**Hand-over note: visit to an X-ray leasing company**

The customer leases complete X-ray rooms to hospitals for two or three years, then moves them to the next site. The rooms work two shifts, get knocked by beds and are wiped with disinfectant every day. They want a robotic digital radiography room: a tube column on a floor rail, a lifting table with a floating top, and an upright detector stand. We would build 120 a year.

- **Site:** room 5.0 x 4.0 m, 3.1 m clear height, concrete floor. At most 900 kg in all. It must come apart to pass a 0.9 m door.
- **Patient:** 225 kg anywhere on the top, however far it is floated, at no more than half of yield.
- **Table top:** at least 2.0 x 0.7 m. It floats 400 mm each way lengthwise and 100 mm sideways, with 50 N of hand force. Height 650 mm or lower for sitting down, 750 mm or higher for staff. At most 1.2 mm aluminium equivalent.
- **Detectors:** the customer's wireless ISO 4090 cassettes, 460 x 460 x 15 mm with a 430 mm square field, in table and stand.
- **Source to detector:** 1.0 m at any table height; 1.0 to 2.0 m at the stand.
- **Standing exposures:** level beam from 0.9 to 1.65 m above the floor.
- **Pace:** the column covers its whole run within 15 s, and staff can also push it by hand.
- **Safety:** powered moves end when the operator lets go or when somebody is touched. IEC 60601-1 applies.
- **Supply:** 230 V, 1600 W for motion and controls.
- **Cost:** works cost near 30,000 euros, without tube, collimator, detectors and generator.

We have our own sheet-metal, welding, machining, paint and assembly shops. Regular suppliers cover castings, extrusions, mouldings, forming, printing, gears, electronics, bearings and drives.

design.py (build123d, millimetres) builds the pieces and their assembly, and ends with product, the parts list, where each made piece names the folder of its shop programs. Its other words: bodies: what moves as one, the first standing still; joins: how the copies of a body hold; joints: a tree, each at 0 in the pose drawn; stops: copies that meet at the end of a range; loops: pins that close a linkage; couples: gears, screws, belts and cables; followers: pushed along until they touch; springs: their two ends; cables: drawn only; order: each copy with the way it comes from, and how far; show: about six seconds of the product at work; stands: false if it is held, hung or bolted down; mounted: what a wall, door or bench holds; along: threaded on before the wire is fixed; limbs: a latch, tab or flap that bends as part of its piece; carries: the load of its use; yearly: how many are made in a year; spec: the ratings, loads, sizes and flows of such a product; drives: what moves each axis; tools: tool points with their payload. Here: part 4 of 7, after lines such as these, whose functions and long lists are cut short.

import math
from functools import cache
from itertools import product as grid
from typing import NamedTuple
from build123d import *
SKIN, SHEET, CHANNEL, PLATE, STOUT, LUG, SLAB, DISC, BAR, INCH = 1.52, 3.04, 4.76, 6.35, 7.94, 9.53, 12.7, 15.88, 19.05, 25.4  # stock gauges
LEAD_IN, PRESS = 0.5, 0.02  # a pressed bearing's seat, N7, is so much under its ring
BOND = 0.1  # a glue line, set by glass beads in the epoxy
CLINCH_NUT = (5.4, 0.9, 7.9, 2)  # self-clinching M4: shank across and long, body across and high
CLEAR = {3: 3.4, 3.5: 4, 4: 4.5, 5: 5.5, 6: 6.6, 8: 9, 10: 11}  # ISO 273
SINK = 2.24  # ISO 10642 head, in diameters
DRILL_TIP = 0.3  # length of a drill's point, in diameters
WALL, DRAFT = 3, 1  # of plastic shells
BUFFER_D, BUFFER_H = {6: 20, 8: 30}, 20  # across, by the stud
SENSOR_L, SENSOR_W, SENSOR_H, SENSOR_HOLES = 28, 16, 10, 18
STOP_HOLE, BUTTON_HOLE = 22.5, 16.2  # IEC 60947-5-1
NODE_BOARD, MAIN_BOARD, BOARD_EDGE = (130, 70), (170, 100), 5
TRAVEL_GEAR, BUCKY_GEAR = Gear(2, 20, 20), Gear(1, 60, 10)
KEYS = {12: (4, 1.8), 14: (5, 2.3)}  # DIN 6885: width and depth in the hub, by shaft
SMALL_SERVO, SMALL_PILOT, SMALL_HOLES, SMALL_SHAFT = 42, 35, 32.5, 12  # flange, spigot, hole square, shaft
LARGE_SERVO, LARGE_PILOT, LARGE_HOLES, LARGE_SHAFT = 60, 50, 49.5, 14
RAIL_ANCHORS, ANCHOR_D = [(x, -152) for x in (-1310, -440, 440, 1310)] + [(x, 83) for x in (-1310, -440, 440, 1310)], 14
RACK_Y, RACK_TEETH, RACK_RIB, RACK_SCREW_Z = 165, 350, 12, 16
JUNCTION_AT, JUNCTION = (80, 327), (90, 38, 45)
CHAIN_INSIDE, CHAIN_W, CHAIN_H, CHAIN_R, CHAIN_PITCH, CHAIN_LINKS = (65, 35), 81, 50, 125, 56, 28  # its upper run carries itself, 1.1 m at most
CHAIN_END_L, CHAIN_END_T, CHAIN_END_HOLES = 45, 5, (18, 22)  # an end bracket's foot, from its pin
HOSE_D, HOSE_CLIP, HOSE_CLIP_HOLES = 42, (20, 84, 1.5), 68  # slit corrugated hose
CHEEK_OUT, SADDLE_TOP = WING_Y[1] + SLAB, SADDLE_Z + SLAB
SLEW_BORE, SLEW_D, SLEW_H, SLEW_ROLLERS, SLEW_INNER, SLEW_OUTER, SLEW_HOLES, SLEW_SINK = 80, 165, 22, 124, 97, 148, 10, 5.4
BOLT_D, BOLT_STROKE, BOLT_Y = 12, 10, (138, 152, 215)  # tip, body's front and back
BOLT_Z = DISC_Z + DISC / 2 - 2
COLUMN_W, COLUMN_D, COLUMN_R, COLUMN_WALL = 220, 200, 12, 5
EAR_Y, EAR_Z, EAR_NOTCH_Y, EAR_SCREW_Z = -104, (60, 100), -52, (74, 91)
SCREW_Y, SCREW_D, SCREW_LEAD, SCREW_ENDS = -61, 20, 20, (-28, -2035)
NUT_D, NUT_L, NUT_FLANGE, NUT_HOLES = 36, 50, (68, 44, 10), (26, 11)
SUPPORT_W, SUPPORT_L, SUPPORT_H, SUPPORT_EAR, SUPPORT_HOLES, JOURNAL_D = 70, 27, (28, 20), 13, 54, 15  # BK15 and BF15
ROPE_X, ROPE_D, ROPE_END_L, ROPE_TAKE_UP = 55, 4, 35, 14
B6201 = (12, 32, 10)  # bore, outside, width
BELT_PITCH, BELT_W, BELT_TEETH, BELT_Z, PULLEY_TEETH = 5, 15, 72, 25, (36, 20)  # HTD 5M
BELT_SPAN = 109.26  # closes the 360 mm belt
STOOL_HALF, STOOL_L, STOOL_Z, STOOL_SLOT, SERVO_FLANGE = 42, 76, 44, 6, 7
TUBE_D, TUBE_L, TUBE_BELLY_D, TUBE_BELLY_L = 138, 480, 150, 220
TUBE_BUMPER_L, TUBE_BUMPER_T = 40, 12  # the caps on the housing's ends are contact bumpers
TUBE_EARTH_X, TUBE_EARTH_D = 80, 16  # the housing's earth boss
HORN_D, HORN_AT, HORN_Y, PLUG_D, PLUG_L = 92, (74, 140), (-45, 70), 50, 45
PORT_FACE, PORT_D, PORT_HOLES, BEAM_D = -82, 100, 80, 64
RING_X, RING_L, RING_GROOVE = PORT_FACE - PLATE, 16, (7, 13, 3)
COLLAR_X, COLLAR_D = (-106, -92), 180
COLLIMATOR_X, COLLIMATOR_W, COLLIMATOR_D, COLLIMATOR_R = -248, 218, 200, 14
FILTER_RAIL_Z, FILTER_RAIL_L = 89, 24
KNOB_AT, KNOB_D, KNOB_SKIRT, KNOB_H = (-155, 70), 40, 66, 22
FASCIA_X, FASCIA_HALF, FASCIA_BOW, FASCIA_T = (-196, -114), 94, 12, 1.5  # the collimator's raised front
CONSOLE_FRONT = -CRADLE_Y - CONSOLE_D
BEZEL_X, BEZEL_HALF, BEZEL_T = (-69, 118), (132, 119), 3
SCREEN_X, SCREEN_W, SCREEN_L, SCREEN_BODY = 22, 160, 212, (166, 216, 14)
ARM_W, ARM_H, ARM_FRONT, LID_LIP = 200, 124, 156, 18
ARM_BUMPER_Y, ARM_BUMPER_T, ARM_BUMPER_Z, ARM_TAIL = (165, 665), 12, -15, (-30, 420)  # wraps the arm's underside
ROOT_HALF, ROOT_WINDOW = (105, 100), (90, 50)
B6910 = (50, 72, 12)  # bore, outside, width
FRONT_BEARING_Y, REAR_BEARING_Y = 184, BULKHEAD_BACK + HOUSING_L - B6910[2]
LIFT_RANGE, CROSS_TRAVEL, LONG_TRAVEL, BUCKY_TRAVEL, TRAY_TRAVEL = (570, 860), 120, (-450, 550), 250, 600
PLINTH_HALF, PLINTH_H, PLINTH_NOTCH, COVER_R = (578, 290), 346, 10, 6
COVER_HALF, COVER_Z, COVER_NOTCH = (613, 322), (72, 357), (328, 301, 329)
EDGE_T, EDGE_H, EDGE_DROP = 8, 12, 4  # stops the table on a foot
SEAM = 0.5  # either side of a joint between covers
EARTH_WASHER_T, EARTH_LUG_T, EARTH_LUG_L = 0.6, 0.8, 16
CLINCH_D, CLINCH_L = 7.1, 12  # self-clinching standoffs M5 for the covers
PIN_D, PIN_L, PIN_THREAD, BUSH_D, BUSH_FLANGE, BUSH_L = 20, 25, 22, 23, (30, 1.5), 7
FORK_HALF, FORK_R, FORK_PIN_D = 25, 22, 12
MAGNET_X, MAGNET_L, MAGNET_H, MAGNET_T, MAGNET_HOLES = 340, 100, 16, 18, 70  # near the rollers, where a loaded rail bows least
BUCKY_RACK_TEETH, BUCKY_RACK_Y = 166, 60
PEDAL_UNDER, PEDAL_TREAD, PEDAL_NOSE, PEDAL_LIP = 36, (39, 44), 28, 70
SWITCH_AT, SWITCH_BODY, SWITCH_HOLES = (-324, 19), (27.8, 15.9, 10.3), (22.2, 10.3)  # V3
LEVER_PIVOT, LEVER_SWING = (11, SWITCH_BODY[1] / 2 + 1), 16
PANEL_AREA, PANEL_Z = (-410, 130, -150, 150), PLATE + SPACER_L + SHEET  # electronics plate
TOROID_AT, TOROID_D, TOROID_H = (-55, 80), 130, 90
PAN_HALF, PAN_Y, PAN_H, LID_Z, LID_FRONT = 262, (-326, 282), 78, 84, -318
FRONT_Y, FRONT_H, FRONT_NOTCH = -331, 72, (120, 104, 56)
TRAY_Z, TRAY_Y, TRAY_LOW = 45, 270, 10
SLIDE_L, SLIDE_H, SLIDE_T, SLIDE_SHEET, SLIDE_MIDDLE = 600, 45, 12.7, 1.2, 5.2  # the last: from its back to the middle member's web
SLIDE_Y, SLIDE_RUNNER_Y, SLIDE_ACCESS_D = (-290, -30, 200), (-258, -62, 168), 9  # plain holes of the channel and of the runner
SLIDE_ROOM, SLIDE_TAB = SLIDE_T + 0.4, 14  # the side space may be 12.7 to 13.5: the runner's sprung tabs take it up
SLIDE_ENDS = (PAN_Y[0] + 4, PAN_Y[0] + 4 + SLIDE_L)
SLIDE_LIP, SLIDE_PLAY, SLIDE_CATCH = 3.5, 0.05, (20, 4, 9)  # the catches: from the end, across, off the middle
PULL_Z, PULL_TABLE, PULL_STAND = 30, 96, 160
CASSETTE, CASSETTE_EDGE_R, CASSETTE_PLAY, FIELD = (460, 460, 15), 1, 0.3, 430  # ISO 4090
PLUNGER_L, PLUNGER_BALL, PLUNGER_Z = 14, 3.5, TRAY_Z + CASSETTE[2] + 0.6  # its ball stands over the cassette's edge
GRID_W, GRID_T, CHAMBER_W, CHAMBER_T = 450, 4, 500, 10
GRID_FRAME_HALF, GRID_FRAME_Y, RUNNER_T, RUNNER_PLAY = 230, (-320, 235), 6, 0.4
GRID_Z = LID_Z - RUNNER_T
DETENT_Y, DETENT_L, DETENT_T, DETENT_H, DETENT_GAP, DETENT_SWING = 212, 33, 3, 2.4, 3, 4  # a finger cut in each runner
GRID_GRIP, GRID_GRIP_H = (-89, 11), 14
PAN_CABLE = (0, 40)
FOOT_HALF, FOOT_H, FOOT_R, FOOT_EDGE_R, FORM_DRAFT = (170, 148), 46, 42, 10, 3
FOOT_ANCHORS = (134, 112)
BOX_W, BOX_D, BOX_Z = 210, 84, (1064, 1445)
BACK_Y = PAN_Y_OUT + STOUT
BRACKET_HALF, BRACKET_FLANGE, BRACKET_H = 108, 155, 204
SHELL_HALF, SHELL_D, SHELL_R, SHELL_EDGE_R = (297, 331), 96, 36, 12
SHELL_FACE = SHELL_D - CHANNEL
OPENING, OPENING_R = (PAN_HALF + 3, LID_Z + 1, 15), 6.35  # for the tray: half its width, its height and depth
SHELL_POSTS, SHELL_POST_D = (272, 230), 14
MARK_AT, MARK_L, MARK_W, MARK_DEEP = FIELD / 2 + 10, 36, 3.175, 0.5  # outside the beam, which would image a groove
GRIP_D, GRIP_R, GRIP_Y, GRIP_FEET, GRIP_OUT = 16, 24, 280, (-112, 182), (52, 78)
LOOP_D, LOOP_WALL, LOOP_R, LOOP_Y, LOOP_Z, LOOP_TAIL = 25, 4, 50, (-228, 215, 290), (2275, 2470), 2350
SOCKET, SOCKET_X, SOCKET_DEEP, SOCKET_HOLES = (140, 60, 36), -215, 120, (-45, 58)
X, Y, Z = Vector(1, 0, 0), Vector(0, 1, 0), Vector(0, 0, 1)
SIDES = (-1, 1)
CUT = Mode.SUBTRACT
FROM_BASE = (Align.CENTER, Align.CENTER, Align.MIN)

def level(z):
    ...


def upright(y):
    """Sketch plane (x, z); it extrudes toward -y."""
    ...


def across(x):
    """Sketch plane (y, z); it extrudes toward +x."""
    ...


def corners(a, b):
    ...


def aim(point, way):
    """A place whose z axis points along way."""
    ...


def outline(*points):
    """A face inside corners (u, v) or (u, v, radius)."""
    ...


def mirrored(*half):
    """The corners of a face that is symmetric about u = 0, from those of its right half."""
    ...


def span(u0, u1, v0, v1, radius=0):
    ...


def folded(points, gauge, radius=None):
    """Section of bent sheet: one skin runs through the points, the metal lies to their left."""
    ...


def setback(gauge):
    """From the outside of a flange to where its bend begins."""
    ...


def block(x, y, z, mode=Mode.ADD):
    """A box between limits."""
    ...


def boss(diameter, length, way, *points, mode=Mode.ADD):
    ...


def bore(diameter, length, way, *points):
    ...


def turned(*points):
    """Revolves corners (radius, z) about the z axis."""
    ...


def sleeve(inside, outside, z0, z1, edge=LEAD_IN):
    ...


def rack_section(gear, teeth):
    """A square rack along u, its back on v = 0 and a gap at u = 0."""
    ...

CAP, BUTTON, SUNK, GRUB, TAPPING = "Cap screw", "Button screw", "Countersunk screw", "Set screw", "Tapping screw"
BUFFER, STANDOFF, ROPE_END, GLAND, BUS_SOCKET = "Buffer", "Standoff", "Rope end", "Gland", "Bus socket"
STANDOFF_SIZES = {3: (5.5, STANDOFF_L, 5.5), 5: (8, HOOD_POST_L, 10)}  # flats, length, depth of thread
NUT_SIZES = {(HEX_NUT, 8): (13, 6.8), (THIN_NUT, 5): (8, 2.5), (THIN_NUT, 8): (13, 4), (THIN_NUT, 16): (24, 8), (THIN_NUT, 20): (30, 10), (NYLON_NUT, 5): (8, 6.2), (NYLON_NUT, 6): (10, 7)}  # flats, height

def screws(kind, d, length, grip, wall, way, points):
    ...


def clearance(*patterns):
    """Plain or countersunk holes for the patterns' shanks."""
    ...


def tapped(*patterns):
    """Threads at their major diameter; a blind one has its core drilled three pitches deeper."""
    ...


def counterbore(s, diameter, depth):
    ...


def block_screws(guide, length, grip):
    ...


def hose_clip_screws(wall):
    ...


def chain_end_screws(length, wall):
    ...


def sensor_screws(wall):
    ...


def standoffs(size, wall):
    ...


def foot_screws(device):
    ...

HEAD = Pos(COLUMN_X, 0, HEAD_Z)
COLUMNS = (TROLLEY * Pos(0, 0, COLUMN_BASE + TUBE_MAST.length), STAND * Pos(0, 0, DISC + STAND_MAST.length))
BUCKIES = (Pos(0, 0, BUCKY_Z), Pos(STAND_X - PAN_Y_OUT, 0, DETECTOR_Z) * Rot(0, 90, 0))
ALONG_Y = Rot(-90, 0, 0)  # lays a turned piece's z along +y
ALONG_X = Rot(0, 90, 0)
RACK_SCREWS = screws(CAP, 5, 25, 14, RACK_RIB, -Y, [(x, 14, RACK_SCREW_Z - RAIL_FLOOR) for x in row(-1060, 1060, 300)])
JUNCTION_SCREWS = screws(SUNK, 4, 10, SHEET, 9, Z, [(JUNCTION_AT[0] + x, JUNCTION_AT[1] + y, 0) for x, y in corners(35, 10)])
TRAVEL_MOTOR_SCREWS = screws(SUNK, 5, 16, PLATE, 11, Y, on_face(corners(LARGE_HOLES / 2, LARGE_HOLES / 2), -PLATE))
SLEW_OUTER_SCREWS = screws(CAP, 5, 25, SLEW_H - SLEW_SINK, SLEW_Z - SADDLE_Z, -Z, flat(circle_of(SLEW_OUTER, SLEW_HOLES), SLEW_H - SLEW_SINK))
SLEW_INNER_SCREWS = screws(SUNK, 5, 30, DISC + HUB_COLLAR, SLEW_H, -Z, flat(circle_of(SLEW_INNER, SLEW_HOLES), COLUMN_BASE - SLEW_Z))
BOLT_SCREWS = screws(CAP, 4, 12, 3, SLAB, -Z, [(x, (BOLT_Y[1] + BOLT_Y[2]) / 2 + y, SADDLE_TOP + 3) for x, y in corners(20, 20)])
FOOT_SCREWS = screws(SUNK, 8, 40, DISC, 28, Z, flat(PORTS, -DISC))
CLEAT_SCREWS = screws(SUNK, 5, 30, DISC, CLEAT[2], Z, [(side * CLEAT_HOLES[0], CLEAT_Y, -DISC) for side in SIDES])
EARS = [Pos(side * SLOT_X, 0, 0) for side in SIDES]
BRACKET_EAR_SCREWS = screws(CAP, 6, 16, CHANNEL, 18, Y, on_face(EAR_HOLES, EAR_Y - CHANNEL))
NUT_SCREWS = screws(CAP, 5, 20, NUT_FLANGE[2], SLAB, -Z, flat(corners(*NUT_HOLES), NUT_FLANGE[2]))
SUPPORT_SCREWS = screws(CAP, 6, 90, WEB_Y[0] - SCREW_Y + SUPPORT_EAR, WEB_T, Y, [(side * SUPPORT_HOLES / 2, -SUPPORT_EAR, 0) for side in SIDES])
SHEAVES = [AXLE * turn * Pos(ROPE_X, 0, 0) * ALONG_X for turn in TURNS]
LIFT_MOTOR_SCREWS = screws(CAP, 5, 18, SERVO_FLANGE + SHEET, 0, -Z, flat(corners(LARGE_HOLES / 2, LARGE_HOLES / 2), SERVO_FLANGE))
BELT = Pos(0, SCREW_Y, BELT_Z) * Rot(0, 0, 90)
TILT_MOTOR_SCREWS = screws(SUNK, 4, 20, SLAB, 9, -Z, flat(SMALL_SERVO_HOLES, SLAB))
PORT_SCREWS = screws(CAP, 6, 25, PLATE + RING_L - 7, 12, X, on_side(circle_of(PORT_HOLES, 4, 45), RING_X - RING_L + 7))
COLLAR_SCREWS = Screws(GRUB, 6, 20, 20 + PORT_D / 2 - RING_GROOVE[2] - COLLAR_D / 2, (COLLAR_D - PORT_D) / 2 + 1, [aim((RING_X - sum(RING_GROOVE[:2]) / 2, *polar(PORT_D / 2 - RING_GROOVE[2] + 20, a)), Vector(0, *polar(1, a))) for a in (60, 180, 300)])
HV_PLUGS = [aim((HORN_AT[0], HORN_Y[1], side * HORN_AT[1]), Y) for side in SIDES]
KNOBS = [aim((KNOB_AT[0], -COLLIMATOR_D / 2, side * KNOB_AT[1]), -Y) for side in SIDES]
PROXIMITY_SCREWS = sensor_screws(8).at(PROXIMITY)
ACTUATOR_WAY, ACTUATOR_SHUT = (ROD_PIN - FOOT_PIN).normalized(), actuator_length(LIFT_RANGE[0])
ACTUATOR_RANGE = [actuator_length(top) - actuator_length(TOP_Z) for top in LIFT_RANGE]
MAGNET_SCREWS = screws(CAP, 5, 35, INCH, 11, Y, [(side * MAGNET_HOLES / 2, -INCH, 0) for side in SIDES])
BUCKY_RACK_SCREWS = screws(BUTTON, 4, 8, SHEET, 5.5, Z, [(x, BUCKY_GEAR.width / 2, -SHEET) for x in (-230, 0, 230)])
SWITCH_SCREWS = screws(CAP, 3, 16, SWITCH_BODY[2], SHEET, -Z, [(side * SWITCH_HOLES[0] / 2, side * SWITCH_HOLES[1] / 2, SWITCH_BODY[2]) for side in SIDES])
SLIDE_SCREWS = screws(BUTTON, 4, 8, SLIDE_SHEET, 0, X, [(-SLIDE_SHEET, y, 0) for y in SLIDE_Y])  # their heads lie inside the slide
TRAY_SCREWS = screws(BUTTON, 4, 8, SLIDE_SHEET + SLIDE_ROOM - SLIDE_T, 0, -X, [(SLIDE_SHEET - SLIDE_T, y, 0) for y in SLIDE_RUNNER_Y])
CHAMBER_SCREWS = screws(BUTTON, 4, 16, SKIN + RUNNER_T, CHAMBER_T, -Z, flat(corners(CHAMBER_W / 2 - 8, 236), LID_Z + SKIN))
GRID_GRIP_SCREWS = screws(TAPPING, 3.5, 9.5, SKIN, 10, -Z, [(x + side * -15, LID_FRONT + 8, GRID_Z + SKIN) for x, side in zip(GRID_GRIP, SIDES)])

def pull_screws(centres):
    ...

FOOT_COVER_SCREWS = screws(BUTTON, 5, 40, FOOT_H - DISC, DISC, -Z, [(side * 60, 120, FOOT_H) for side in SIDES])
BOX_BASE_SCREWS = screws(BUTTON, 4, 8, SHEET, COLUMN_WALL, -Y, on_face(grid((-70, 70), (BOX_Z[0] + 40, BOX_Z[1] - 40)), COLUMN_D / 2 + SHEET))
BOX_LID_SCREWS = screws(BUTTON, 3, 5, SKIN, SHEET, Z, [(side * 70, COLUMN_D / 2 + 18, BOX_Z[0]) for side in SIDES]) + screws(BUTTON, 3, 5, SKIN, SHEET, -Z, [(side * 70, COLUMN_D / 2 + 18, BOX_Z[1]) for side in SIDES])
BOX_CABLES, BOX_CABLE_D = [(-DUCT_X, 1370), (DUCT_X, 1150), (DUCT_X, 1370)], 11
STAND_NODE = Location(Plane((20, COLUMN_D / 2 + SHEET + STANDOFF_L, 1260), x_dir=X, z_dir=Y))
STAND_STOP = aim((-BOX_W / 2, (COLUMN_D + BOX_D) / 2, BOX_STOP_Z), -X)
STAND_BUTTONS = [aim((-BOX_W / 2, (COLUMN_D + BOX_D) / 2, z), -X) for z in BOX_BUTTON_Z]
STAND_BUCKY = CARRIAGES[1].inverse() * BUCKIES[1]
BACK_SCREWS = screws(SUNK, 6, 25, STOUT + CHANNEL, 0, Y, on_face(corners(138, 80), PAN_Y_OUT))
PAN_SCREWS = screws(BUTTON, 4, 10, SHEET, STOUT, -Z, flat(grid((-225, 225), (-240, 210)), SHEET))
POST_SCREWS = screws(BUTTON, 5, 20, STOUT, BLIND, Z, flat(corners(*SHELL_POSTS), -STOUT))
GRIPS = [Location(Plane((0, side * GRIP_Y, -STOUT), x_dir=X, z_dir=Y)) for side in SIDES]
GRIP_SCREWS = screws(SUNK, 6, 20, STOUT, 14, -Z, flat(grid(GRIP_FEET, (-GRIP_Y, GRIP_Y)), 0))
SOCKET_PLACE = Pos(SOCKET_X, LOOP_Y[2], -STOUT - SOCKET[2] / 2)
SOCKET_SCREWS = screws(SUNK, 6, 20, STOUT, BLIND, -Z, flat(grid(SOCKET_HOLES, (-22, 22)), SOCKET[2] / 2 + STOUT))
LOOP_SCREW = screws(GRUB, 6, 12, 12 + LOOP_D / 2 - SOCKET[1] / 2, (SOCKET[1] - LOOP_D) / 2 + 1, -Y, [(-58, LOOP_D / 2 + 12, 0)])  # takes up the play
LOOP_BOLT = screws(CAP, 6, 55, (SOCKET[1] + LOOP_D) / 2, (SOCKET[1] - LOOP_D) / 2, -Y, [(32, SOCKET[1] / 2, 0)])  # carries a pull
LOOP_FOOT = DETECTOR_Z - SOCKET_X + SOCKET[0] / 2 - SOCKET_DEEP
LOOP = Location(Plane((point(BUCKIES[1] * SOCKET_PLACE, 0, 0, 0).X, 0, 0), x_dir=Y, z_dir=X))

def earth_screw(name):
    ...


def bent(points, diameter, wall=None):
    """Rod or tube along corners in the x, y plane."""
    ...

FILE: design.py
@cache
def make_grid_runner():
    edge, out, back = GRID_FRAME_HALF + RUNNER_PLAY, CHAMBER_W / 2, GRID_FRAME_Y[1]
    tip, root, behind = DETENT_Y + 4, DETENT_Y - DETENT_L, edge + DETENT_T
    with BuildPart() as runner:
        with BuildSketch(level(GRID_Z)):
            add(outline((edge + 3, -out), (out, -out), (out, out), (edge - 14, out), (edge - 14, back), (edge, back), (edge, tip + DETENT_GAP), (behind + DETENT_GAP, tip + DETENT_GAP),
                        (behind + DETENT_GAP, root, 1), (behind, root, 1), (behind, tip), (edge, tip), (edge, DETENT_Y + DETENT_H + 1), (edge - DETENT_H, DETENT_Y + 1), (edge - DETENT_H, DETENT_Y - 1),
                        (edge, DETENT_Y - DETENT_H - 1), (edge, 12 - out)))
        extrude(amount=RUNNER_T)
        clearance(CHAMBER_SCREWS)
    return runner.part


@cache
def make_grid_grip():
    with BuildPart() as grip:
        with BuildSketch(across(GRID_GRIP[0])):
            add(span(PAN_Y[0], LID_FRONT + 20, GRID_Z - GRID_GRIP_H, GRID_Z))
        extrude(amount=GRID_GRIP[1] - GRID_GRIP[0])
        bore(2.8, GRID_GRIP_H, -Z, *(place.position - Z * SKIN for place in GRID_GRIP_SCREWS.places))
    return grip.part


# ================================================================ stand
@cache
def make_foot_plate():
    with BuildPart() as plate:
        with BuildSketch():
            RectangleRounded(2 * FOOT_HALF[0] - 10, 2 * FOOT_HALF[1] - 10, FOOT_R - 4)
            with Locations(*corners(*FOOT_ANCHORS)):
                Circle(ANCHOR_D / 2, mode=CUT)
        extrude(amount=DISC)
        clearance(FOOT_SCREWS.at(Pos(0, 0, DISC)), CLEAT_SCREWS.at(Pos(0, 0, DISC)))
        tapped(FOOT_COVER_SCREWS)
    return plate.part


def tub(half, low, high, corner, edge, inset):
    """A shell formed over a raised tool, open at z = low; with an inset, its hollow."""
    with BuildPart() as form:
        for z in (low, high - inset):
            less = inset + (z - low) * math.tan(math.radians(FORM_DRAFT))
            with BuildSketch(level(z)):
                RectangleRounded(2 * (half[0] - less), 2 * (half[1] - less), corner - less)
        loft(ruled=True)
        fillet(form.edges().group_by(Axis.Z)[-1], edge - inset)
    return form.part


def foot_cover_form(inset):
    return tub(FOOT_HALF, 0, FOOT_H, FOOT_R, FOOT_EDGE_R, inset)


@cache
def make_foot_cover():
    with BuildPart() as cover:
        add(foot_cover_form(0))
        add(foot_cover_form(WALL), mode=CUT)
        with BuildSketch(level(FOOT_H)):
            RectangleRounded(COLUMN_W + 2, COLUMN_D + 2, COLUMN_R + 1)
        extrude(amount=-WALL, mode=CUT)
        clearance(FOOT_COVER_SCREWS)
    return cover.part


@cache
def make_box_base():
    back, low, high = COLUMN_D / 2, BOX_Z[0] + SKIN, BOX_Z[1] - SKIN
    with BuildPart() as base:
        with BuildSketch(Plane.YZ):
            add(folded([(back + 28, high), (back, high), (back, low), (back + 28, low)], SHEET))
        extrude(amount=BOX_W / 2 - SKIN - 0.5, both=True)
        for x, z in BOX_CABLES:
            with BuildSketch(upright(back + SHEET)):
                add(span(x - math.copysign(10, x), math.copysign(BOX_W, x), z - 8, z + 8, 6))
            extrude(amount=SHEET, mode=CUT)
        clearance(BOX_BASE_SCREWS)
        tapped(BOX_LID_SCREWS, standoffs(NODE_BOARD, SHEET).at(STAND_NODE))
    return base.part


@cache
def make_box_lid():
    x, near, far, (low, high) = BOX_W / 2, COLUMN_D / 2 + 0.5, COLUMN_D / 2 + BOX_D, BOX_Z
    relief = setback(SKIN) + 0.5
    with BuildPart() as lid:
        with BuildSketch(level(low + relief)):
            add(folded([(x, near), (x, far), (-x, far), (-x, near)], SKIN))
        extrude(amount=high - low - 2 * relief)
        with BuildSketch(Plane.YZ):
            add(folded([(near, low), (far, low), (far, high), (near, high)], SKIN))
        extrude(amount=x - relief, both=True)
        bore(STOP_HOLE, SKIN, X, STAND_STOP.position)
        bore(BUTTON_HOLE, SKIN, X, *(place.position for place in STAND_BUTTONS))
        clearance(BOX_LID_SCREWS)
    return lid.part


@cache
def make_detector_bracket():
    x, flange = BRACKET_HALF, BACK_Y + CHANNEL
    with BuildPart() as bracket:
        with BuildSketch():
            add(folded([(BRACKET_FLANGE, flange), (x, flange), (x, EAR_Y), (-x, EAR_Y), (-x, flange), (-BRACKET_FLANGE, flange)], CHANNEL))
        extrude(amount=BRACKET_H / 2, both=True)
        with BuildSketch(upright(EAR_Y)):
            RectangleRounded(2 * ROOT_WINDOW[0] - 4, 2 * ROOT_WINDOW[1], 8)
        extrude(amount=CHANNEL, mode=CUT)
        clearance(BRACKET_EAR_SCREWS.at(*EARS), BACK_SCREWS)
    return bracket.part


@cache
def make_housing_back():
    inset = WALL + 0.8
    with BuildPart() as back:
        with BuildSketch():
            RectangleRounded(2 * (SHELL_HALF[0] - inset), 2 * (SHELL_HALF[1] - inset), SHELL_R - inset)
            with Locations(PAN_CABLE):
                Circle(15, mode=CUT)  # the ion chamber's lead
        extrude(amount=-STOUT)
        clearance(POST_SCREWS, GRIP_SCREWS, SOCKET_SCREWS.at(SOCKET_PLACE), BACK_SCREWS.within(STAND_BUCKY))
        tapped(PAN_SCREWS)
    return back.part


def shell_form(inset):
    return tub(SHELL_HALF, -CHANNEL, SHELL_FACE, SHELL_R, SHELL_EDGE_R, inset)


def field_marks():
    """Centre lines of the ticks that the patient is lined up by: the field's corners and its horizontal axis. The face that the beam passes is plain."""
    angles = [[(x - math.copysign(MARK_L, x), y), (x, y), (x, y - math.copysign(MARK_L, y))] for x, y in corners(MARK_AT, MARK_AT)]
    return angles + [[(0, side * MARK_AT), (0, side * (MARK_AT + MARK_L))] for side in SIDES]


@cache
def make_detector_shell():
    with BuildPart() as shell:
        add(shell_form(0))
        add(shell_form(WALL), mode=CUT)
        with BuildSketch(upright(OPENING[2] - SHELL_HALF[1])):
            add(span(-OPENING[0], OPENING[0], -CHANNEL - 10, OPENING[1], OPENING_R))
        extrude(amount=OPENING[2] + 1, mode=CUT)
        with BuildSketch(level(SHELL_FACE)):
            for mark in field_marks():
                for a, b in zip(mark, mark[1:]):
                    SlotCenterPoint(((a[0] + b[0]) / 2, (a[1] + b[1]) / 2), b, MARK_W)
        extrude(amount=-MARK_DEEP, mode=CUT)
    return shell.part


@cache
def make_shell_post():
    with BuildPart() as post:
        boss(SHELL_POST_D, SHELL_FACE - WALL, Z, (0, 0, 0))
        tapped(POST_SCREWS.only(-1).within(Pos(*SHELL_POSTS, 0)))
    return post.part


GRIP_PATH = [(GRIP_FEET[0], 0), (GRIP_FEET[0], GRIP_OUT[0], GRIP_R), (GRIP_FEET[1], GRIP_OUT[1], GRIP_R), (GRIP_FEET[1], 0)]
LOOP_PATH = [(LOOP_Y[2], LOOP_FOOT), (LOOP_Y[2], LOOP_Z[1], LOOP_R), (LOOP_Y[0], LOOP_Z[1], LOOP_R), (LOOP_Y[0], LOOP_Z[0], LOOP_R), (LOOP_Y[1], LOOP_Z[0], LOOP_R), (LOOP_Y[1], LOOP_TAIL)]


@cache
def make_side_grip():
    with BuildPart() as grip:
        add(bent(GRIP_PATH, GRIP_D))
        tapped(GRIP_SCREWS.only(0, 2).within(GRIPS[0]))
    return grip.part


@cache
def make_overhead_grip():
    with BuildPart() as grip:
        add(bent(LOOP_PATH, LOOP_D, LOOP_WALL))
        clearance(LOOP_BOLT.at(BUCKIES[1] * SOCKET_PLACE).within(LOOP))
    return grip.part

@cache
def make_grip_socket():
    with BuildPart() as socket:
        with BuildSketch(Plane.YZ):
            Rectangle(*SOCKET[1:])
        extrude(amount=SOCKET[0] / 2, both=True)
        with Locations(Pos(-SOCKET[0] / 2, 0, 0) * ALONG_X):
            Cylinder((LOOP_D + 0.5) / 2, SOCKET_DEEP, align=FROM_BASE, mode=CUT)
            with Locations((0, 0, SOCKET_DEEP)):
                Cone((LOOP_D + 0.5) / 2, 0, DRILL_TIP * (LOOP_D + 0.5), align=FROM_BASE, mode=CUT)
        clearance(LOOP_BOLT)
        tapped(SOCKET_SCREWS, LOOP_SCREW, LOOP_BOLT)
    return socket.part


# ================================================================ bought parts, to their catalogue sizes
KEY_AF = {3: 2.5, 4: 3, 5: 4, 6: 5, 8: 6}  # ISO 4762
BUTTON_HEAD = {3: (5.7, 1.65), 4: (7.6, 2.2), 5: (9.5, 2.75), 6: (10.5, 3.3)}  # ISO 7380
CAP_HEAD = {3: 5.5, 4: 7, 5: 8.5, 6: 10, 8: 13}  # ISO 4762


def hexagon(flats, z0, z1, mode=Mode.ADD):
    with BuildSketch(level(z0)) as section:
        RegularPolygon(flats / 2, 6, major_radius=False)
    extrude(section.sketch, amount=z1 - z0, mode=mode)


@cache
def make_fastener(kind, d, length):
    """Whatever is screwed in or on: its origin lies on the face that bears, the work toward -z."""
    r, tip = d / 2, min(0.12 * d, 0.6)
    shank = [(0, -length), (r - tip, -length), (r, tip - length)]
    with BuildPart() as part:
        if kind == CAP:
            head = CAP_HEAD[d] / 2
            turned(*shank, (r, 0), (head, 0), (head, 0.9 * d), (0.9 * head, d), (0, d))
            hexagon(KEY_AF[d], 0.45 * d, d, CUT)
        elif kind == BUTTON:
            head, high = BUTTON_HEAD[d][0] / 2, BUTTON_HEAD[d][1]
            turned(*shank, (r, 0), (head, 0), (head, 0.15 * high), (0.7 * head, high, 0.6 * d), (0, high))
            hexagon(0.62 * d, 0.4 * high, high, CUT)
        elif kind == SUNK:
            turned(*shank, (r, r - SINK * r), (SINK * r, 0), (0, 0))
            hexagon(0.62 * d, -0.44 * d, 0, CUT)
        elif kind == GRUB:
            turned(*shank, (r, 0), (0, 0))
            hexagon(d / 2, -d / 2, 0, CUT)
        elif kind == TAPPING:
            turned((0, -length), (0.1 * d, -length), (r, 0.8 * d - length), (r, 0), (3.3, 0), (3.3, 1.5), (2.3, 2.6), (0, 2.6))
        elif (kind, d) in NUT_SIZES:
            hexagon(NUT_SIZES[kind, d][0], 0, length)
            bore(d, length, Z, (0, 0, 0))
        elif kind == BUFFER:
            turned(*shank, (r, 0), (BUFFER_D[d] / 2, 0), (BUFFER_D[d] / 2, BUFFER_H, 2), (0, BUFFER_H))
        elif kind == STANDOFF:
            flats, high, deep = STANDOFF_SIZES[d]
            turned(*shank, (r, 0), (0, 0))
            hexagon(flats, 0, high)
            bore(d, deep, -Z, (0, 0, high))
        elif kind == ROPE_END:
            turned(*shank, (r, 0), (4, ROPE_END_L), (0, ROPE_END_L))
            hexagon(11, 0, 6)
            bore(ROPE_D + 0.2, 10, -Z, (0, 0, ROPE_END_L))
        else:  # cable gland, or the bus socket of the same size
            turned((r, -length), (r, 0), (11, 0), (11, 22, 3), (7, 22), (7, -length))
            hexagon(22, 0, 4)
            bore(14, 4, Z, (0, 0, 0))
    return part.part


@cache
def make_clinch_standoff():
    with BuildPart() as standoff:
        boss(CLINCH_D, CLINCH_L, Z, (0, 0, 0))
        bore(5, CLINCH_L, Z, (0, 0, 0))
    return standoff.part


def guide_section(guide, play):
    w, h, waist = guide.width / 2 + play, guide.height, 0.365 * guide.width + play
    return outline(*mirrored((w, -play), (w, 0.45 * h), (waist, 0.58 * h), (waist, 0.68 * h), (w, 0.8 * h), (w, 0.95 * h + play), (w - 0.05 * h, h + play)))


def make_guide_rail(guide, length, holes):
    with BuildPart() as rail:
        with BuildSketch(Plane.YZ):
            add(guide_section(guide, 0))
        extrude(amount=length / 2, both=True)
        clearance(holes)
        counterbore(holes, guide.head, guide.sink)
    return rail.part


@cache
def make_guide_block(guide, length=None):
    half = (length or guide.block_l) / 2
    with BuildPart() as carriage:
        block((-guide.body_l / 2, guide.body_l / 2), (-guide.block_w / 2, guide.block_w / 2), (guide.gap, guide.top))
        block((-half, half), (0.5 - guide.block_w / 2, guide.block_w / 2 - 0.5), (guide.gap, guide.top - 1))  # end caps and wipers
        with BuildSketch(Plane.YZ):
            add(guide_section(guide, 0.05))
        extrude(amount=half, both=True, mode=CUT)
        tapped(block_screws(guide, 0, 0))
    return carriage.part


def rack(gear, teeth, face):
    with BuildPart() as bar:
        with BuildSketch(upright(face)):
            add(rack_section(gear, teeth))
        extrude(amount=face)
    return bar.part


def make_travel_rack():
    with BuildPart() as bar:
        add(rack(TRAVEL_GEAR, RACK_TEETH, TRAVEL_GEAR.width))
        clearance(RACK_SCREWS)
        counterbore(RACK_SCREWS, 9.5, 10)
    return bar.part


def make_bucky_rack():
    with BuildPart() as bar:
        add(rack(BUCKY_GEAR, BUCKY_RACK_TEETH, BUCKY_GEAR.width))
        tapped(BUCKY_RACK_SCREWS)
    return bar.part


@cache
def make_limit_sensor():
    with BuildPart() as sensor:
        with BuildSketch():
            RectangleRounded(SENSOR_L, SENSOR_W, 2)
        extrude(amount=SENSOR_H)
        clearance(sensor_screws(0))
    return sensor.part


@cache
def make_bearing_ring(size, outer):
    inside, outside, width = size
    step = 0.3 * (outside - inside)
    with BuildPart() as ring:
        sleeve(*((inside + step + 2 * 0.05, outside) if outer else (inside, inside + step)), 0, width, 0.3)
        if outer:  # the seals lie back from the rings' faces
            bore(outside - step, 0.4, Z, (0, 0, 0), (0, 0, width - 0.4))
    return ring.part


def make_slew_outer():
    with BuildPart() as ring:
        sleeve(SLEW_ROLLERS + 0.1, SLEW_D, 0, SLEW_H)
        clearance(SLEW_OUTER_SCREWS)
        counterbore(SLEW_OUTER_SCREWS, 9.5, SLEW_SINK)
    return ring.part


def make_slew_inner():
    with BuildPart() as ring:
        sleeve(SLEW_BORE, SLEW_ROLLERS, 0, SLEW_H)
        tapped(SLEW_INNER_SCREWS)
    return ring.part


@cache
def make_sleeve(inside, outside, length):
    with BuildPart() as part:
        sleeve(inside, outside, 0, length, 0.2)
    return part.part


def make_bolt_solenoid():
    with BuildPart() as body:
        block((-14, 14), BOLT_Y[1:], (SADDLE_TOP, BOLT_Z + 10))
        block((-25, 25), BOLT_Y[1:], (SADDLE_TOP, SADDLE_TOP + BOLT_SCREWS.grip))
        bore(BOLT_D + 0.1, 40 + BOLT_STROKE - BOLT_Y[1] + BOLT_Y[0], Y, (0, BOLT_Y[1], BOLT_Z))
        clearance(BOLT_SCREWS)
    return body.part


def make_bolt_plunger():
    with BuildPart() as plunger:
        boss(BOLT_D, 40, Y, (0, BOLT_Y[0], BOLT_Z))
        chamfer(plunger.edges().group_by(Axis.Y)[0], 1)
    return plunger.part


@cache
def keyed_shaft(shaft, z0, z1, key_from):
    """A motor's shaft along z, its key toward -x."""
    key, keyway = KEYS[shaft]
    with BuildPart() as part:
        boss(shaft - 0.01, z1 - z0, Z, (0, 0, z0))
        chamfer(part.edges().group_by(Axis.Z)[-1], LEAD_IN)
        block((0, 0.2 - shaft / 2 - keyway), (0.01 - key / 2, key / 2 - 0.01), (key_from, z1 - 1))
    return part.part


def square_body(side, z0, z1, corner):
    with BuildSketch(level(z0)) as section:
        Rectangle(side, side)
        chamfer(section.vertices(), corner)
    extrude(section.sketch, amount=z1 - z0)


def make_travel_servo():
    """The gearbox's face lies on y = 0, the motor runs toward +x."""
    half = LARGE_SERVO / 2
    with BuildPart() as servo:
        block((-half - 1, half + 1), (0, 72), (-half - 1, half + 1))
        boss(LARGE_SERVO - 4, 60, X, (half, 40, 0))
        block((half + 55, half + 195), (40 - half, 40 + half), (-half, half))
        chamfer(servo.edges().filter_by(Axis.X).filter_by(lambda e: e.length > 130), 5)
        boss(LARGE_PILOT, 3, -Y, (0, 0, 0))
        bore(LARGE_SHAFT + 0.05, 23, Y, (0, -3, 0))
        tapped(TRAVEL_MOTOR_SCREWS)
    return servo.part


@cache
def make_small_servo():
    """The gearbox's face lies on z = 0, the shaft points up."""
    with BuildPart() as servo:
        square_body(SMALL_SERVO, -55, 0, 2)
        square_body(SMALL_SERVO - 2, -165, -55, 4)
        boss(SMALL_PILOT - 0.03, 2, Z, (0, 0, 0))
        bore(SMALL_SHAFT + 0.05, 17, -Z, (0, 0, 2))
        tapped(TILT_MOTOR_SCREWS)
    return servo.part


@cache
def make_lift_servo():
    """Its flange lies on z = 0, the shaft points down."""
    with BuildPart() as servo:
        square_body(LARGE_SERVO, 0, SERVO_FLANGE, 2)
        square_body(LARGE_SERVO, SERVO_FLANGE, 132, 17)
        boss(LARGE_PILOT, 3, -Z, (0, 0, 0))
        bore(SMALL_SHAFT + 0.05, 23, Z, (0, 0, -3))
        clearance(LIFT_MOTOR_SCREWS)
    return servo.part


BELT_LAND, BELT_BACK = 0.572, 1.17  # HTD 5M, from the pitch line
BELT_TOOTH = [(-1.5, 0), (-1.2, 1), (-0.6, 1.9), (0.6, 1.9), (1.2, 1), (1.5, 0)]
PULLEY_R = tuple(teeth * BELT_PITCH / (2 * math.pi) for teeth in PULLEY_TEETH)
BELT_LEAN = math.asin((PULLEY_R[0] - PULLEY_R[1]) / BELT_SPAN)
BELT_RUN = BELT_SPAN * math.cos(BELT_LEAN)


def on_belt(s, out):
    """The point s along the belt, clockwise from the top of the large pulley, and out from its pitch line."""
    large, small = PULLEY_R
    for centre, radius, first, wrap in ((BELT_SPAN, small, math.pi / 2 - BELT_LEAN, math.pi - 2 * BELT_LEAN), (0, large, BELT_LEAN - math.pi / 2, math.pi + 2 * BELT_LEAN)):
        before = min(s - BELT_RUN, 0)
        angle = first - max(s - BELT_RUN, 0) / radius
        if s - BELT_RUN < radius * wrap or centre == 0:
            return centre + (radius + out) * math.cos(angle) + before * math.sin(angle), (radius + out) * math.sin(angle) - before * math.cos(angle)
        s -= BELT_RUN + radius * wrap


@cache
def make_lift_belt():
    wraps = (math.pi - 2 * BELT_LEAN) * PULLEY_R[1], (math.pi + 2 * BELT_LEAN) * PULLEY_R[0]
    with BuildLine() as back:
        for start, wrap in zip((0, BELT_RUN + wraps[0]), wraps):
            Line(on_belt(start, BELT_BACK), on_belt(start + BELT_RUN, BELT_BACK))
            ThreePointArc(*(on_belt(start + BELT_RUN + wrap * k / 2, BELT_BACK) for k in range(3)))
    with BuildPart() as belt:
        with BuildSketch():
            add(Face(back.wire()))
            add(outline(*(on_belt((k + 0.5) * BELT_PITCH + u, -BELT_LAND - deep) for k in range(BELT_TEETH) for u, deep in BELT_TOOTH)), mode=CUT)
        extrude(amount=BELT_W / 2, both=True)
    return belt.part


def pulley_screw(which):
    return screws(GRUB, 4, 6, 6 + SMALL_SHAFT / 2 - PULLEY_R[which], PULLEY_R[which] - SMALL_SHAFT / 2 + 1, -X, [(SMALL_SHAFT / 2 + 6, 0, 0)])


@cache
def make_pulley(which):
    """0 on the ball screw, 1 on the servo; bore 12 with a keyway."""
    radius, teeth, half = PULLEY_R[which], PULLEY_TEETH[which], BELT_W / 2 + 1
    x, y = on_belt(((BELT_TEETH - 0.5) * BELT_PITCH, (math.ceil(BELT_RUN / BELT_PITCH) + 0.5) * BELT_PITCH)[which], 0)
    key, keyway = KEYS[SMALL_SHAFT]
    with BuildPart() as pulley:
        with BuildSketch():
            Circle(radius - BELT_LAND - 0.02)
            with PolarLocations(radius - BELT_LAND, teeth, math.degrees(math.atan2(y, x - which * BELT_SPAN))):
                RectangleRounded(4.3, 3.2, 1.2, mode=CUT)
        extrude(amount=half, both=True)
        boss(2 * radius + 4, 1.5, Z, (0, 0, half), (0, 0, -half - 1.5))  # flanges
        bore(SMALL_SHAFT, 4 * half, Z, (0, 0, -2 * half))
        block((0, -SMALL_SHAFT / 2 - keyway), (-key / 2, key / 2), (-2 * half, 2 * half), CUT)
        tapped(pulley_screw(which))
    return pulley.part


@cache
def make_ball_screw():
    """Rolled thread, drawn plain; the lock nut of the fixed end is part of it."""
    top, bottom, r = SCREW_ENDS[0], SCREW_ENDS[1], JOURNAL_D / 2
    with BuildPart() as screw:
        turned((0, bottom - SUPPORT_L / 2), (r, bottom - SUPPORT_L / 2), (r, bottom + SUPPORT_L / 2 + 1), (SCREW_D / 2, bottom + SUPPORT_L / 2 + 1), (SCREW_D / 2, top - SUPPORT_L / 2 - 0.05),
               (r, top - SUPPORT_L / 2 - 0.05), (r, top + SUPPORT_L / 2 + 0.05), (12.5, top + SUPPORT_L / 2 + 0.05), (12.5, -5), (r, -5), (r, BELT_Z - 10), (0, BELT_Z - 10))
        add(keyed_shaft(SMALL_SHAFT, BELT_Z - 10, BELT_Z + 10, BELT_Z - 9))
    return screw.part


@cache
def make_ball_nut():
    with BuildPart() as nut:
        with BuildSketch():
            RectangleRounded(*NUT_FLANGE[:2], 8)
        extrude(amount=NUT_FLANGE[2])
        boss(NUT_D, NUT_L - NUT_FLANGE[2], -Z, (0, 0, 0))
        bore(SCREW_D + 0.06, NUT_L, -Z, (0, 0, NUT_FLANGE[2]))
        clearance(NUT_SCREWS)
    return nut.part


@cache
def make_screw_support():
    with BuildPart() as support:
        with BuildSketch():
            add(outline(*mirrored((SUPPORT_W / 2, SUPPORT_H[0]), (SUPPORT_W / 2, -SUPPORT_EAR), (20, -SUPPORT_EAR), (20, -SUPPORT_H[1], 2))))
            Circle(JOURNAL_D / 2 + 0.02, mode=CUT)
        extrude(amount=SUPPORT_L / 2, both=True)
        clearance(SUPPORT_SCREWS)
    return support.part


def make_lock_nut():
    with BuildPart() as nut:
        turned((B6910[0] / 2, 0), (28.5, 0), (35, 2.5), (35, 11), (B6910[0] / 2, 11))
        with Locations((0, 0, 5.5)), PolarLocations(35, 4):
            Box(5, 6, 11, mode=CUT)
    return nut.part


def make_xray_tube():
    with BuildPart() as tube:
        step, neck, end = TUBE_L / 2 - TUBE_BUMPER_L, TUBE_D / 2 - TUBE_BUMPER_T, TUBE_L / 2 - TUBE_BUMPER_T
        half = [(TUBE_BELLY_D / 2, TUBE_BELLY_L / 2 - 6), (TUBE_D / 2, TUBE_BELLY_L / 2), (TUBE_D / 2, step, 1), (neck, step), (neck, end, 3), (0, end)]
        turned(*half, *((r, -z, *rest) for r, z, *rest in half[::-1]))
        boss(PORT_D, -PORT_FACE, X, (PORT_FACE, 0, 0))
        boss(TUBE_EARTH_D, TUBE_EARTH_X, X, (0, 0, 0))
        for side in SIDES:  # horns for the high-voltage sockets
            with BuildPart(aim((HORN_AT[0], HORN_Y[0], side * HORN_AT[1]), Y)) as horn:
                Cylinder(HORN_D / 2, HORN_Y[1] - HORN_Y[0], align=FROM_BASE)
                fillet(horn.edges().group_by(Axis.Y)[0], 12)
        bore(40, 25, -Y, *(place.position for place in HV_PLUGS))
        bore(BEAM_D, 10, X, (PORT_FACE, 0, 0))  # the window
        tapped(PORT_SCREWS, earth_screw("tube housing"))
    return tube.part


@cache
def make_tube_bumper():
    """Switches when it is pressed on its end or on its rim."""
    lip, inside, floor = TUBE_L / 2 - TUBE_BUMPER_L, TUBE_D / 2 - TUBE_BUMPER_T + BOND, TUBE_L / 2 - TUBE_BUMPER_T
    with BuildPart() as bumper:
        turned((0, floor), (inside, floor), (inside, lip), (TUBE_D / 2, lip, 1), (TUBE_D / 2, TUBE_L / 2, 6), (0, TUBE_L / 2))
    return bumper.part


def make_arm_bumper():
    x, z = ARM_W / 2, -ARM_H / 2
    with BuildPart() as bumper:
        with BuildSketch(upright(ARM_BUMPER_Y[1])):
            add(folded([(x, ARM_BUMPER_Z), (x, z), (-x, z), (-x, ARM_BUMPER_Z)], ARM_BUMPER_T, setback(SHEET)))
        extrude(amount=ARM_BUMPER_Y[1] - ARM_BUMPER_Y[0])
    return bumper.part


@cache
def make_hv_plug():
    with BuildPart() as plug:
        turned((0, -20), (20, -20), (20, 0), (PLUG_D / 2 + 4, 0), (PLUG_D / 2 + 4, 12), (PLUG_D / 2, 12), (PLUG_D / 2, PLUG_L, 8), (0, PLUG_L))
    return plug.part


def make_collimator():
    with BuildPart() as box:
        with BuildSketch(across(COLLIMATOR_X)):
            RectangleRounded(COLLIMATOR_D, COLLIMATOR_W, COLLIMATOR_R)
        extrude(amount=COLLAR_X[0] - COLLIMATOR_X)
        fillet(box.edges().group_by(Axis.X)[0] + box.edges().group_by(Axis.X)[-1], 6)
        boss(COLLAR_D, COLLAR_X[1] - COLLAR_X[0], X, (COLLAR_X[0], 0, 0))
        bore(PORT_D, COLLAR_X[1] - RING_X + RING_L, -X, (COLLAR_X[1], 0, 0))
        with BuildSketch(Plane.XZ):  # rails for filters
            for side in SIDES:
                add(outline((COLLIMATOR_X + 8, side * (FILTER_RAIL_Z + 16)), (COLLIMATOR_X - FILTER_RAIL_L, side * (FILTER_RAIL_Z + 7), 3), (COLLIMATOR_X - FILTER_RAIL_L, side * (FILTER_RAIL_Z - 7), 3),
                            (COLLIMATOR_X - 8, side * (FILTER_RAIL_Z - 7)), (COLLIMATOR_X + 8, side * (FILTER_RAIL_Z - 30))))
        extrude(amount=COLLIMATOR_D / 2 - COLLIMATOR_R, both=True)
        block((COLLIMATOR_X, COLLIMATOR_X + 2), (-55, 55), (-55, 55), CUT)  # light window
        with BuildSketch(upright(-COLLIMATOR_D / 2)):
            add(outline((FASCIA_X[1], -FASCIA_HALF, 5), (FASCIA_X[1], FASCIA_HALF, 5), (FASCIA_X[0], FASCIA_HALF, 8), (FASCIA_X[0] - 2 * FASCIA_BOW, 0, 300), (FASCIA_X[0], -FASCIA_HALF, 8)))
        extrude(amount=FASCIA_T)
        with Locations(*KNOBS):
            Cone(KNOB_SKIRT / 2, KNOB_D / 2 + 4, 5, align=FROM_BASE)
        boss(14, 3, -Y, (KNOB_AT[0] - 16, -COLLIMATOR_D / 2, 0))  # lamp button
        block((KNOB_AT[0] - 52, KNOB_AT[0] - 38), (-COLLIMATOR_D / 2 - 4, -COLLIMATOR_D / 2), (-9, 9))  # tab of the tape measure
        tapped(COLLAR_SCREWS, PROXIMITY_SCREWS)
    return box.part


@cache
def make_collimator_knob():
    with BuildPart() as knob:
        turned((0, 5), (KNOB_D / 2, 5), (KNOB_D / 2 - 3, 5 + KNOB_H, 3), (0, 5 + KNOB_H))
    return knob.part


def make_screen():
    with BuildPart() as screen:
        with BuildSketch(upright(CONSOLE_FRONT + BEZEL_T)), Locations((SCREEN_X, 0)):
            RectangleRounded(SCREEN_W, SCREEN_L, 1)
        extrude(amount=BEZEL_T)
        with BuildSketch(upright(CONSOLE_FRONT + BEZEL_T)), Locations((SCREEN_X, 0)):
            RectangleRounded(*SCREEN_BODY[:2], 1)
        extrude(amount=-SCREEN_BODY[2])
    return screen.part


@cache
def make_shoulder_screw(shoulder, length, thread, thread_l):
    """ISO 7379; the shoulder stands on z = 0."""
    head = 0.75 * shoulder
    with BuildPart() as screw:
        turned((0, -thread_l), (thread / 2 - 1, -thread_l), (thread / 2, 1 - thread_l), (thread / 2, 0), (shoulder / 2 - 0.02, 0), (shoulder / 2 - 0.02, length), (head, length), (head, length + 0.7 * shoulder, 1), (0, length + 0.7 * shoulder))
        hexagon(shoulder / 2, length + 0.3 * shoulder, length + shoulder, CUT)
    return screw.part


@cache
def make_clinch_nut():
    shank, deep, body, high = CLINCH_NUT
    with BuildPart() as nut:
        turned((2, -deep), (shank / 2, -deep), (shank / 2, 0), (body / 2, 0), (body / 2, high), (2, high))
    return nut.part


@cache
def make_nut(d, flats, high):
    with BuildPart() as nut:
        hexagon(flats, 0, high)
        bore(d, high, Z, (0, 0, 0))
    return nut.part


@cache
def make_bush():
    inside, body = PIN_D / 2 + 0.02, BUSH_L - BUSH_FLANGE[1]
    with BuildPart() as bush:
        turned((inside, -body), (BUSH_D / 2 - 0.3, -body), (BUSH_D / 2, 0.5 - body), (BUSH_D / 2, 0), (BUSH_FLANGE[0] / 2, 0), (BUSH_FLANGE[0] / 2, BUSH_FLANGE[1]), (inside, BUSH_FLANGE[1]))
    return bush.part


@cache
def make_roller(diameter, width, stud, stud_l, collar):
    """A stud track roller; the stud's collar bears on z = 0."""
    # The tyre turns on needles round the stud; the two are drawn as one
    with BuildPart() as roller:
        turned((0, -stud_l), (stud / 2 - 0.6, -stud_l), (stud / 2, 0.6 - stud_l), (stud / 2, 0), (0.35 * diameter, 0), (0.35 * diameter, collar), (diameter / 2, collar, 1), (diameter / 2, collar + width, 1), (0, collar + width))
        hexagon(stud / 2, collar + width / 2, collar + width, CUT)
    return roller.part


def make_actuator_housing():
    """The rear eye is its origin, the rod runs along z, the motor lies toward -x."""
    with BuildPart() as housing:
        with BuildSketch(level(28)), Locations((-30, 0)):
            SlotCenterToCenter(60, 64)
        extrude(amount=55)
        fillet(housing.edges().group_by(Axis.Z)[0] + housing.edges().group_by(Axis.Z)[-1], 3)
        boss(56, 115, Z, (-60, 0, 83))
        boss(50, ACTUATOR_SHUT - 83 - 40, Z, (0, 0, 83))
        block((-15, 15), (-15, 15), (0, 28))
        boss(30, 30, Y, (0, -15, 0))
        bore(FORK_PIN_D + 0.1, 30, Y, (0, -15, 0))
        bore(30.1, ACTUATOR_SHUT, Z, (0, 0, 100))
        bore(38.1, 20 + ACTUATOR_RANGE[1] - ACTUATOR_RANGE[0], Z, (0, 0, 100))  # the nut runs between the end switches
    return housing.part


def make_actuator_rod():
    with BuildPart() as rod:
        turned((0, 100 - ACTUATOR_SHUT), (19, 100 - ACTUATOR_SHUT), (19, 120 - ACTUATOR_SHUT), (15, 120 - ACTUATOR_SHUT), (15, 15, 3), (0, 15))
        bore(FORK_PIN_D + 0.1, 30, Y, (0, -15, 0))
    return rod.part


@cache
def make_safety_edge():
    """Stuck round the inside of an upper cover's lower edge."""
    x, y = (half - SKIN for half in COVER_HALF)
    with BuildPart() as edge:
        with BuildSketch(level(COVER_Z[0] - EDGE_DROP)):
            add(folded([(-x, -SEAM), (-x, -y), (x, -y), (x, -SEAM)], EDGE_T, COVER_R))
        extrude(amount=EDGE_H)
    return edge.part


@cache
def make_magnet():
    with BuildPart() as magnet:
        block((-MAGNET_L / 2, MAGNET_L / 2), (0, MAGNET_T), (-MAGNET_H / 2, MAGNET_H / 2))
        tapped(MAGNET_SCREWS)
    return magnet.part


@cache
def make_switch_body():
    with BuildPart() as body:
        with BuildSketch():
            RectangleRounded(*SWITCH_BODY[:2], 2)
        extrude(amount=SWITCH_BODY[2])
        for y in (-5, 1):  # terminals
            block((SWITCH_BODY[0] / 2, SWITCH_BODY[0] / 2 + 7), (y, y + 0.5), (2.75, 7.55))
        clearance(SWITCH_SCREWS)
    return body.part


@cache
def make_switch_lever():
    (x, y), tip = LEVER_PIVOT, PEDAL_UNDER - SWITCH_AT[1] - 0.02
    with BuildPart() as lever:
        with BuildSketch(level(3)):
            add(outline((x, y + 0.9), (-14, tip), (-14, tip - 0.4), (x, y + 0.5)))
            with Locations(LEVER_PIVOT):
                Circle(0.98)
        extrude(amount=4.3)
    return lever.part


def make_device(device):
    """A cased electrical unit with a foot at each end and a row of terminals."""
    _, (length, width, height) = device
    with BuildPart() as case:
        with BuildSketch():
            RectangleRounded(length, width, 2)
        extrude(amount=height)
        block((length / 2 - 14, length / 2), (-width / 2, width / 2), (height / 2, height), CUT)
        with Locations((length / 2 - 7, 0, height / 2)), GridLocations(1, 9.5, 1, int(width // 14)):
            Cylinder(3, 3, align=FROM_BASE)
        block((-length / 2 - 12, length / 2 + 12), (-7, 7), (0, 2))
        clearance(foot_screws(device).within(Pos(*device[0], PANEL_Z)))
    return case.part


def make_toroid():
    with BuildPart() as toroid:
        turned((CLEAR[6] / 2, 0), (TOROID_D / 2, 0, 16), (TOROID_D / 2, TOROID_H, 16), (CLEAR[6] / 2, TOROID_H))
    return toroid.part


def make_junction_box():
    """The bus socket faces along the trough, low under the saddle's tongue."""
    with BuildPart() as box:
        with BuildSketch(level(SHEET)), Locations(JUNCTION_AT):
            RectangleRounded(*JUNCTION[:2], 5)
        extrude(amount=JUNCTION[2])
        boss(26, 12, X, (JUNCTION_AT[0] + JUNCTION[0] / 2, JUNCTION_AT[1], SHEET + JUNCTION[2] / 2))
        tapped(JUNCTION_SCREWS)
    return box.part


@cache
def make_hose_clip():
    """The hose lies along x, on z = 0."""
    (width, length, thick), r = HOSE_CLIP, HOSE_D / 2
    with BuildPart() as clip:
        with BuildSketch(Plane.YZ):
            add(outline(*mirrored((length / 2, 0), (length / 2, thick), (r + thick, thick, 1), (r + thick, HOSE_D + thick, r + thick - 0.5))))
            add(outline(*mirrored((r, 0), (r, HOSE_D, r - 0.5))), mode=CUT)
        extrude(amount=width / 2, both=True)
        clearance(hose_clip_screws(0))
    return clip.part


@cache
def make_chain_end():
    """The energy chain leaves its pin toward -x; the cables are tied to the comb of its foot."""
    half, inside = CHAIN_W / 2, CHAIN_INSIDE[0] / 2
    with BuildPart() as bracket:
        with BuildSketch(Plane.XZ):
            add(outline((-CHAIN_H / 2, 0, CHAIN_H / 2 - 1), (CHAIN_END_L, 0), (CHAIN_END_L, CHAIN_H / 4), (CHAIN_H / 4, CHAIN_H, 10), (-CHAIN_H / 2, CHAIN_H, CHAIN_H / 2 - 1)))
        extrude(amount=half, both=True)
        block((-CHAIN_H, 0), (-inside, inside), (0, CHAIN_H), CUT)
        block((0, CHAIN_END_L), (-inside, inside), (CHAIN_END_T, CHAIN_H), CUT)
        with Locations((CHAIN_END_L, 0, 0)), GridLocations(1, 10, 1, 6):
            Box(24, 4, CHAIN_END_T, align=FROM_BASE, mode=CUT)
        bore(14, CHAIN_W, Y, (0, -half, CHAIN_H / 2))  # takes the first link's pins
        clearance(chain_end_screws(0, 0))
    return bracket.part


@cache
def make_contact_bumper(size):
    with BuildPart() as bumper:
        with BuildSketch():
            RectangleRounded(*size[:2], 10)
        extrude(amount=size[2])
        fillet(bumper.edges().group_by(Axis.Z)[-1], 5)
    return bumper.part


@cache
def make_stop_body():
    with BuildPart() as body:
        turned((0, -14), (11, -14), (11, 0), (20, 0), (19, 8), (8, 8), (8, 14), (0, 14))
    return body.part


@cache
def make_stop_head():
    with BuildPart() as head:
        turned((0, 14), (15, 14), (15, 26, 6), (0, 27))
    return head.part


@cache
def make_stop_contacts():
    with BuildPart() as contacts:
        boss(29, 14, -Z, (0, 0, 0))
        block((-10, 10), (-10, 10), (-40, -14))
        bore(22, 14, -Z, (0, 0, 0))
    return contacts.part


@cache
def make_push_button():
    with BuildPart() as button:
        turned((0, -24), (8, -24), (8, 0), (9, 0), (8, 2), (6, 2), (6, 3.5, 1), (0, 3.5))
    return button.part


def make_grommet(hole, wall):
    r = hole / 2
    with BuildPart() as grommet:
        turned((r - 2, -2), (r, -2), (r + 1, -0.5), (r + 1, 0), (r, 0), (r, wall), (r + 2, wall), (r + 2, wall + 2), (r - 2, wall + 2))
    return grommet.part


@cache
def make_earth_lug():
    with BuildPart() as lug:
        sleeve(5.3, 10, 0, EARTH_LUG_T, 0.1)
        block((4, EARTH_LUG_L), (-2, 2), (0, EARTH_LUG_T))
        boss(4.5, 7, -X, (EARTH_LUG_L, 0, 2.25))
    return lug.part


def slide_catch(end, side, stroke=0, play=0):
    """Limits in y and z of a slide's catch, or with a stroke of the slot that it runs in."""
    inset, size, off = SLIDE_CATCH
    return (end - side * inset, end - side * (inset + size + stroke)), (side * off - size / 2 - play, side * off + size / 2 + play)


def slide_access(*places):
    """Holes that pass a screw's head and the driver."""
    bore(SLIDE_ACCESS_D, SLIDE_ROOM, -X, *((0, y, 0) for y in places))


@cache
def make_slide_outer():
    """Rolled sheet with plain holes, its back on x = 0."""
    # Each row of balls is drawn as one with its lip
    half = SLIDE_H / 2
    with BuildPart() as rail:
        block((-9, 0), SLIDE_ENDS, (-half, half))
        block((-9, -SLIDE_SHEET), SLIDE_ENDS, (SLIDE_LIP - half, half - SLIDE_LIP), CUT)
        block((-SLIDE_MIDDLE - SLIDE_SHEET, 0), *slide_catch(SLIDE_ENDS[0], -1))
        clearance(SLIDE_SCREWS)
        slide_access(*SLIDE_RUNNER_Y)
    return rail.part


@cache
def make_slide_middle():
    half = SLIDE_H / 2 - SLIDE_LIP - SLIDE_PLAY
    with BuildPart() as rail:
        block((-11, -SLIDE_SHEET - SLIDE_PLAY), SLIDE_ENDS, (-half, half))
        for hollow in ((-11, -SLIDE_MIDDLE - SLIDE_SHEET), (-SLIDE_MIDDLE, 0)):
            block(hollow, SLIDE_ENDS, (SLIDE_LIP - half, half - SLIDE_LIP), CUT)
        for end, side in zip(SLIDE_ENDS, SIDES):
            block((-11, 0), *slide_catch(end, side, TRAY_TRAVEL / 2, 0.2), CUT)
        slide_access(*SLIDE_Y, *SLIDE_RUNNER_Y)
    return rail.part

@cache
def make_slide_inner():
    half = SLIDE_H / 2 - 2 * (SLIDE_LIP + SLIDE_PLAY)
    with BuildPart() as rail:
        block((-SLIDE_T, -SLIDE_MIDDLE - SLIDE_SHEET - SLIDE_PLAY), SLIDE_ENDS, (-half, half))
        block((SLIDE_SHEET - SLIDE_T, 0), SLIDE_ENDS, (SLIDE_LIP - half, half - SLIDE_LIP), CUT)
        block((-SLIDE_T, -SLIDE_MIDDLE), *slide_catch(SLIDE_ENDS[1], 1))
        boss(SLIDE_TAB, SLIDE_ROOM - SLIDE_T, -X, *((-SLIDE_T, y, 0) for y in SLIDE_RUNNER_Y))
        clearance(TRAY_SCREWS)
        slide_access(*SLIDE_Y)
    return rail.part


@cache
def make_cassette():
    with BuildPart() as cassette:
        with BuildSketch(level(TRAY_Z)):
            RectangleRounded(*CASSETTE[:2], 8)
        extrude(amount=CASSETTE[2])
        fillet(cassette.edges().group_by(Axis.Z)[-1], CASSETTE_EDGE_R)
    return cassette.part


@cache
def make_plunger():
    """The nose lies on z = 0; the ball is drawn as the cassette's edge holds it in."""
    r, over = PLUNGER_BALL / 2, PLUNGER_Z - TRAY_Z - CASSETTE[2] + CASSETTE_EDGE_R
    with BuildPart() as plunger:
        turned((0, -PLUNGER_L), (2.5, -PLUNGER_L), (3, 0.5 - PLUNGER_L), (3, -0.5), (2.5, 0), (0, 0))
        with Locations((0, 0, CASSETTE_PLAY + CASSETTE_EDGE_R - math.sqrt((r + CASSETTE_EDGE_R) ** 2 - over ** 2))):
            Sphere(r)
        hexagon(3, -PLUNGER_L, 2 - PLUNGER_L, CUT)
    return plunger.part


@cache
def make_grid():
    with BuildPart() as plate:
        with BuildSketch(level(GRID_Z + SKIN)):
            Rectangle(GRID_W, GRID_W)
        extrude(amount=GRID_T)
    return plate.part


@cache
def make_ion_chamber():
    with BuildPart() as plate:
        with BuildSketch(level(GRID_Z)):
            Rectangle(CHAMBER_W, CHAMBER_W)
        extrude(amount=-CHAMBER_T)
        tapped(CHAMBER_SCREWS)
    return plate.part


def make_pull(centres):
    x = centres / 2
    with BuildPart() as pull:
        with BuildSketch(level(PULL_Z)):
            add(outline(*mirrored((x - 6, FRONT_Y - 16, 5), (x - 6, FRONT_Y), (x + 6, FRONT_Y), (x + 6, FRONT_Y - 25, 14))))
        extrude(amount=7, both=True)
        fillet(pull.edges().filter_by(lambda e: abs(e.center().Z - PULL_Z) > 6 and e.center().Y < FRONT_Y - 1), 3)
        tapped(pull_screws(centres))
    return pull.part


# ================================================================ every copy's place
UNITS = ("tube", "stand")
UPRIGHTS = ("column", "frame")  # the bodies that the two columns belong to
BUCKY_NAMES, BUCKY_BODIES = ("table", "stand"), ("bucky", "stand carriage")
PULLS = (PULL_TABLE, PULL_STAND)
PULLEYS = [[top * BELT * Pos(which * BELT_SPAN, 0, 0) for top in COLUMNS] for which in (0, 1)]
SHEAVE_BEARINGS = [top * sheave * Pos(0, 0, -B6201[2] / 2) for top in COLUMNS for sheave in SHEAVES]
TILT_BEARINGS = [HEAD * ALONG_Y * Pos(0, 0, y) for y in (FRONT_BEARING_Y, REAR_BEARING_Y)]
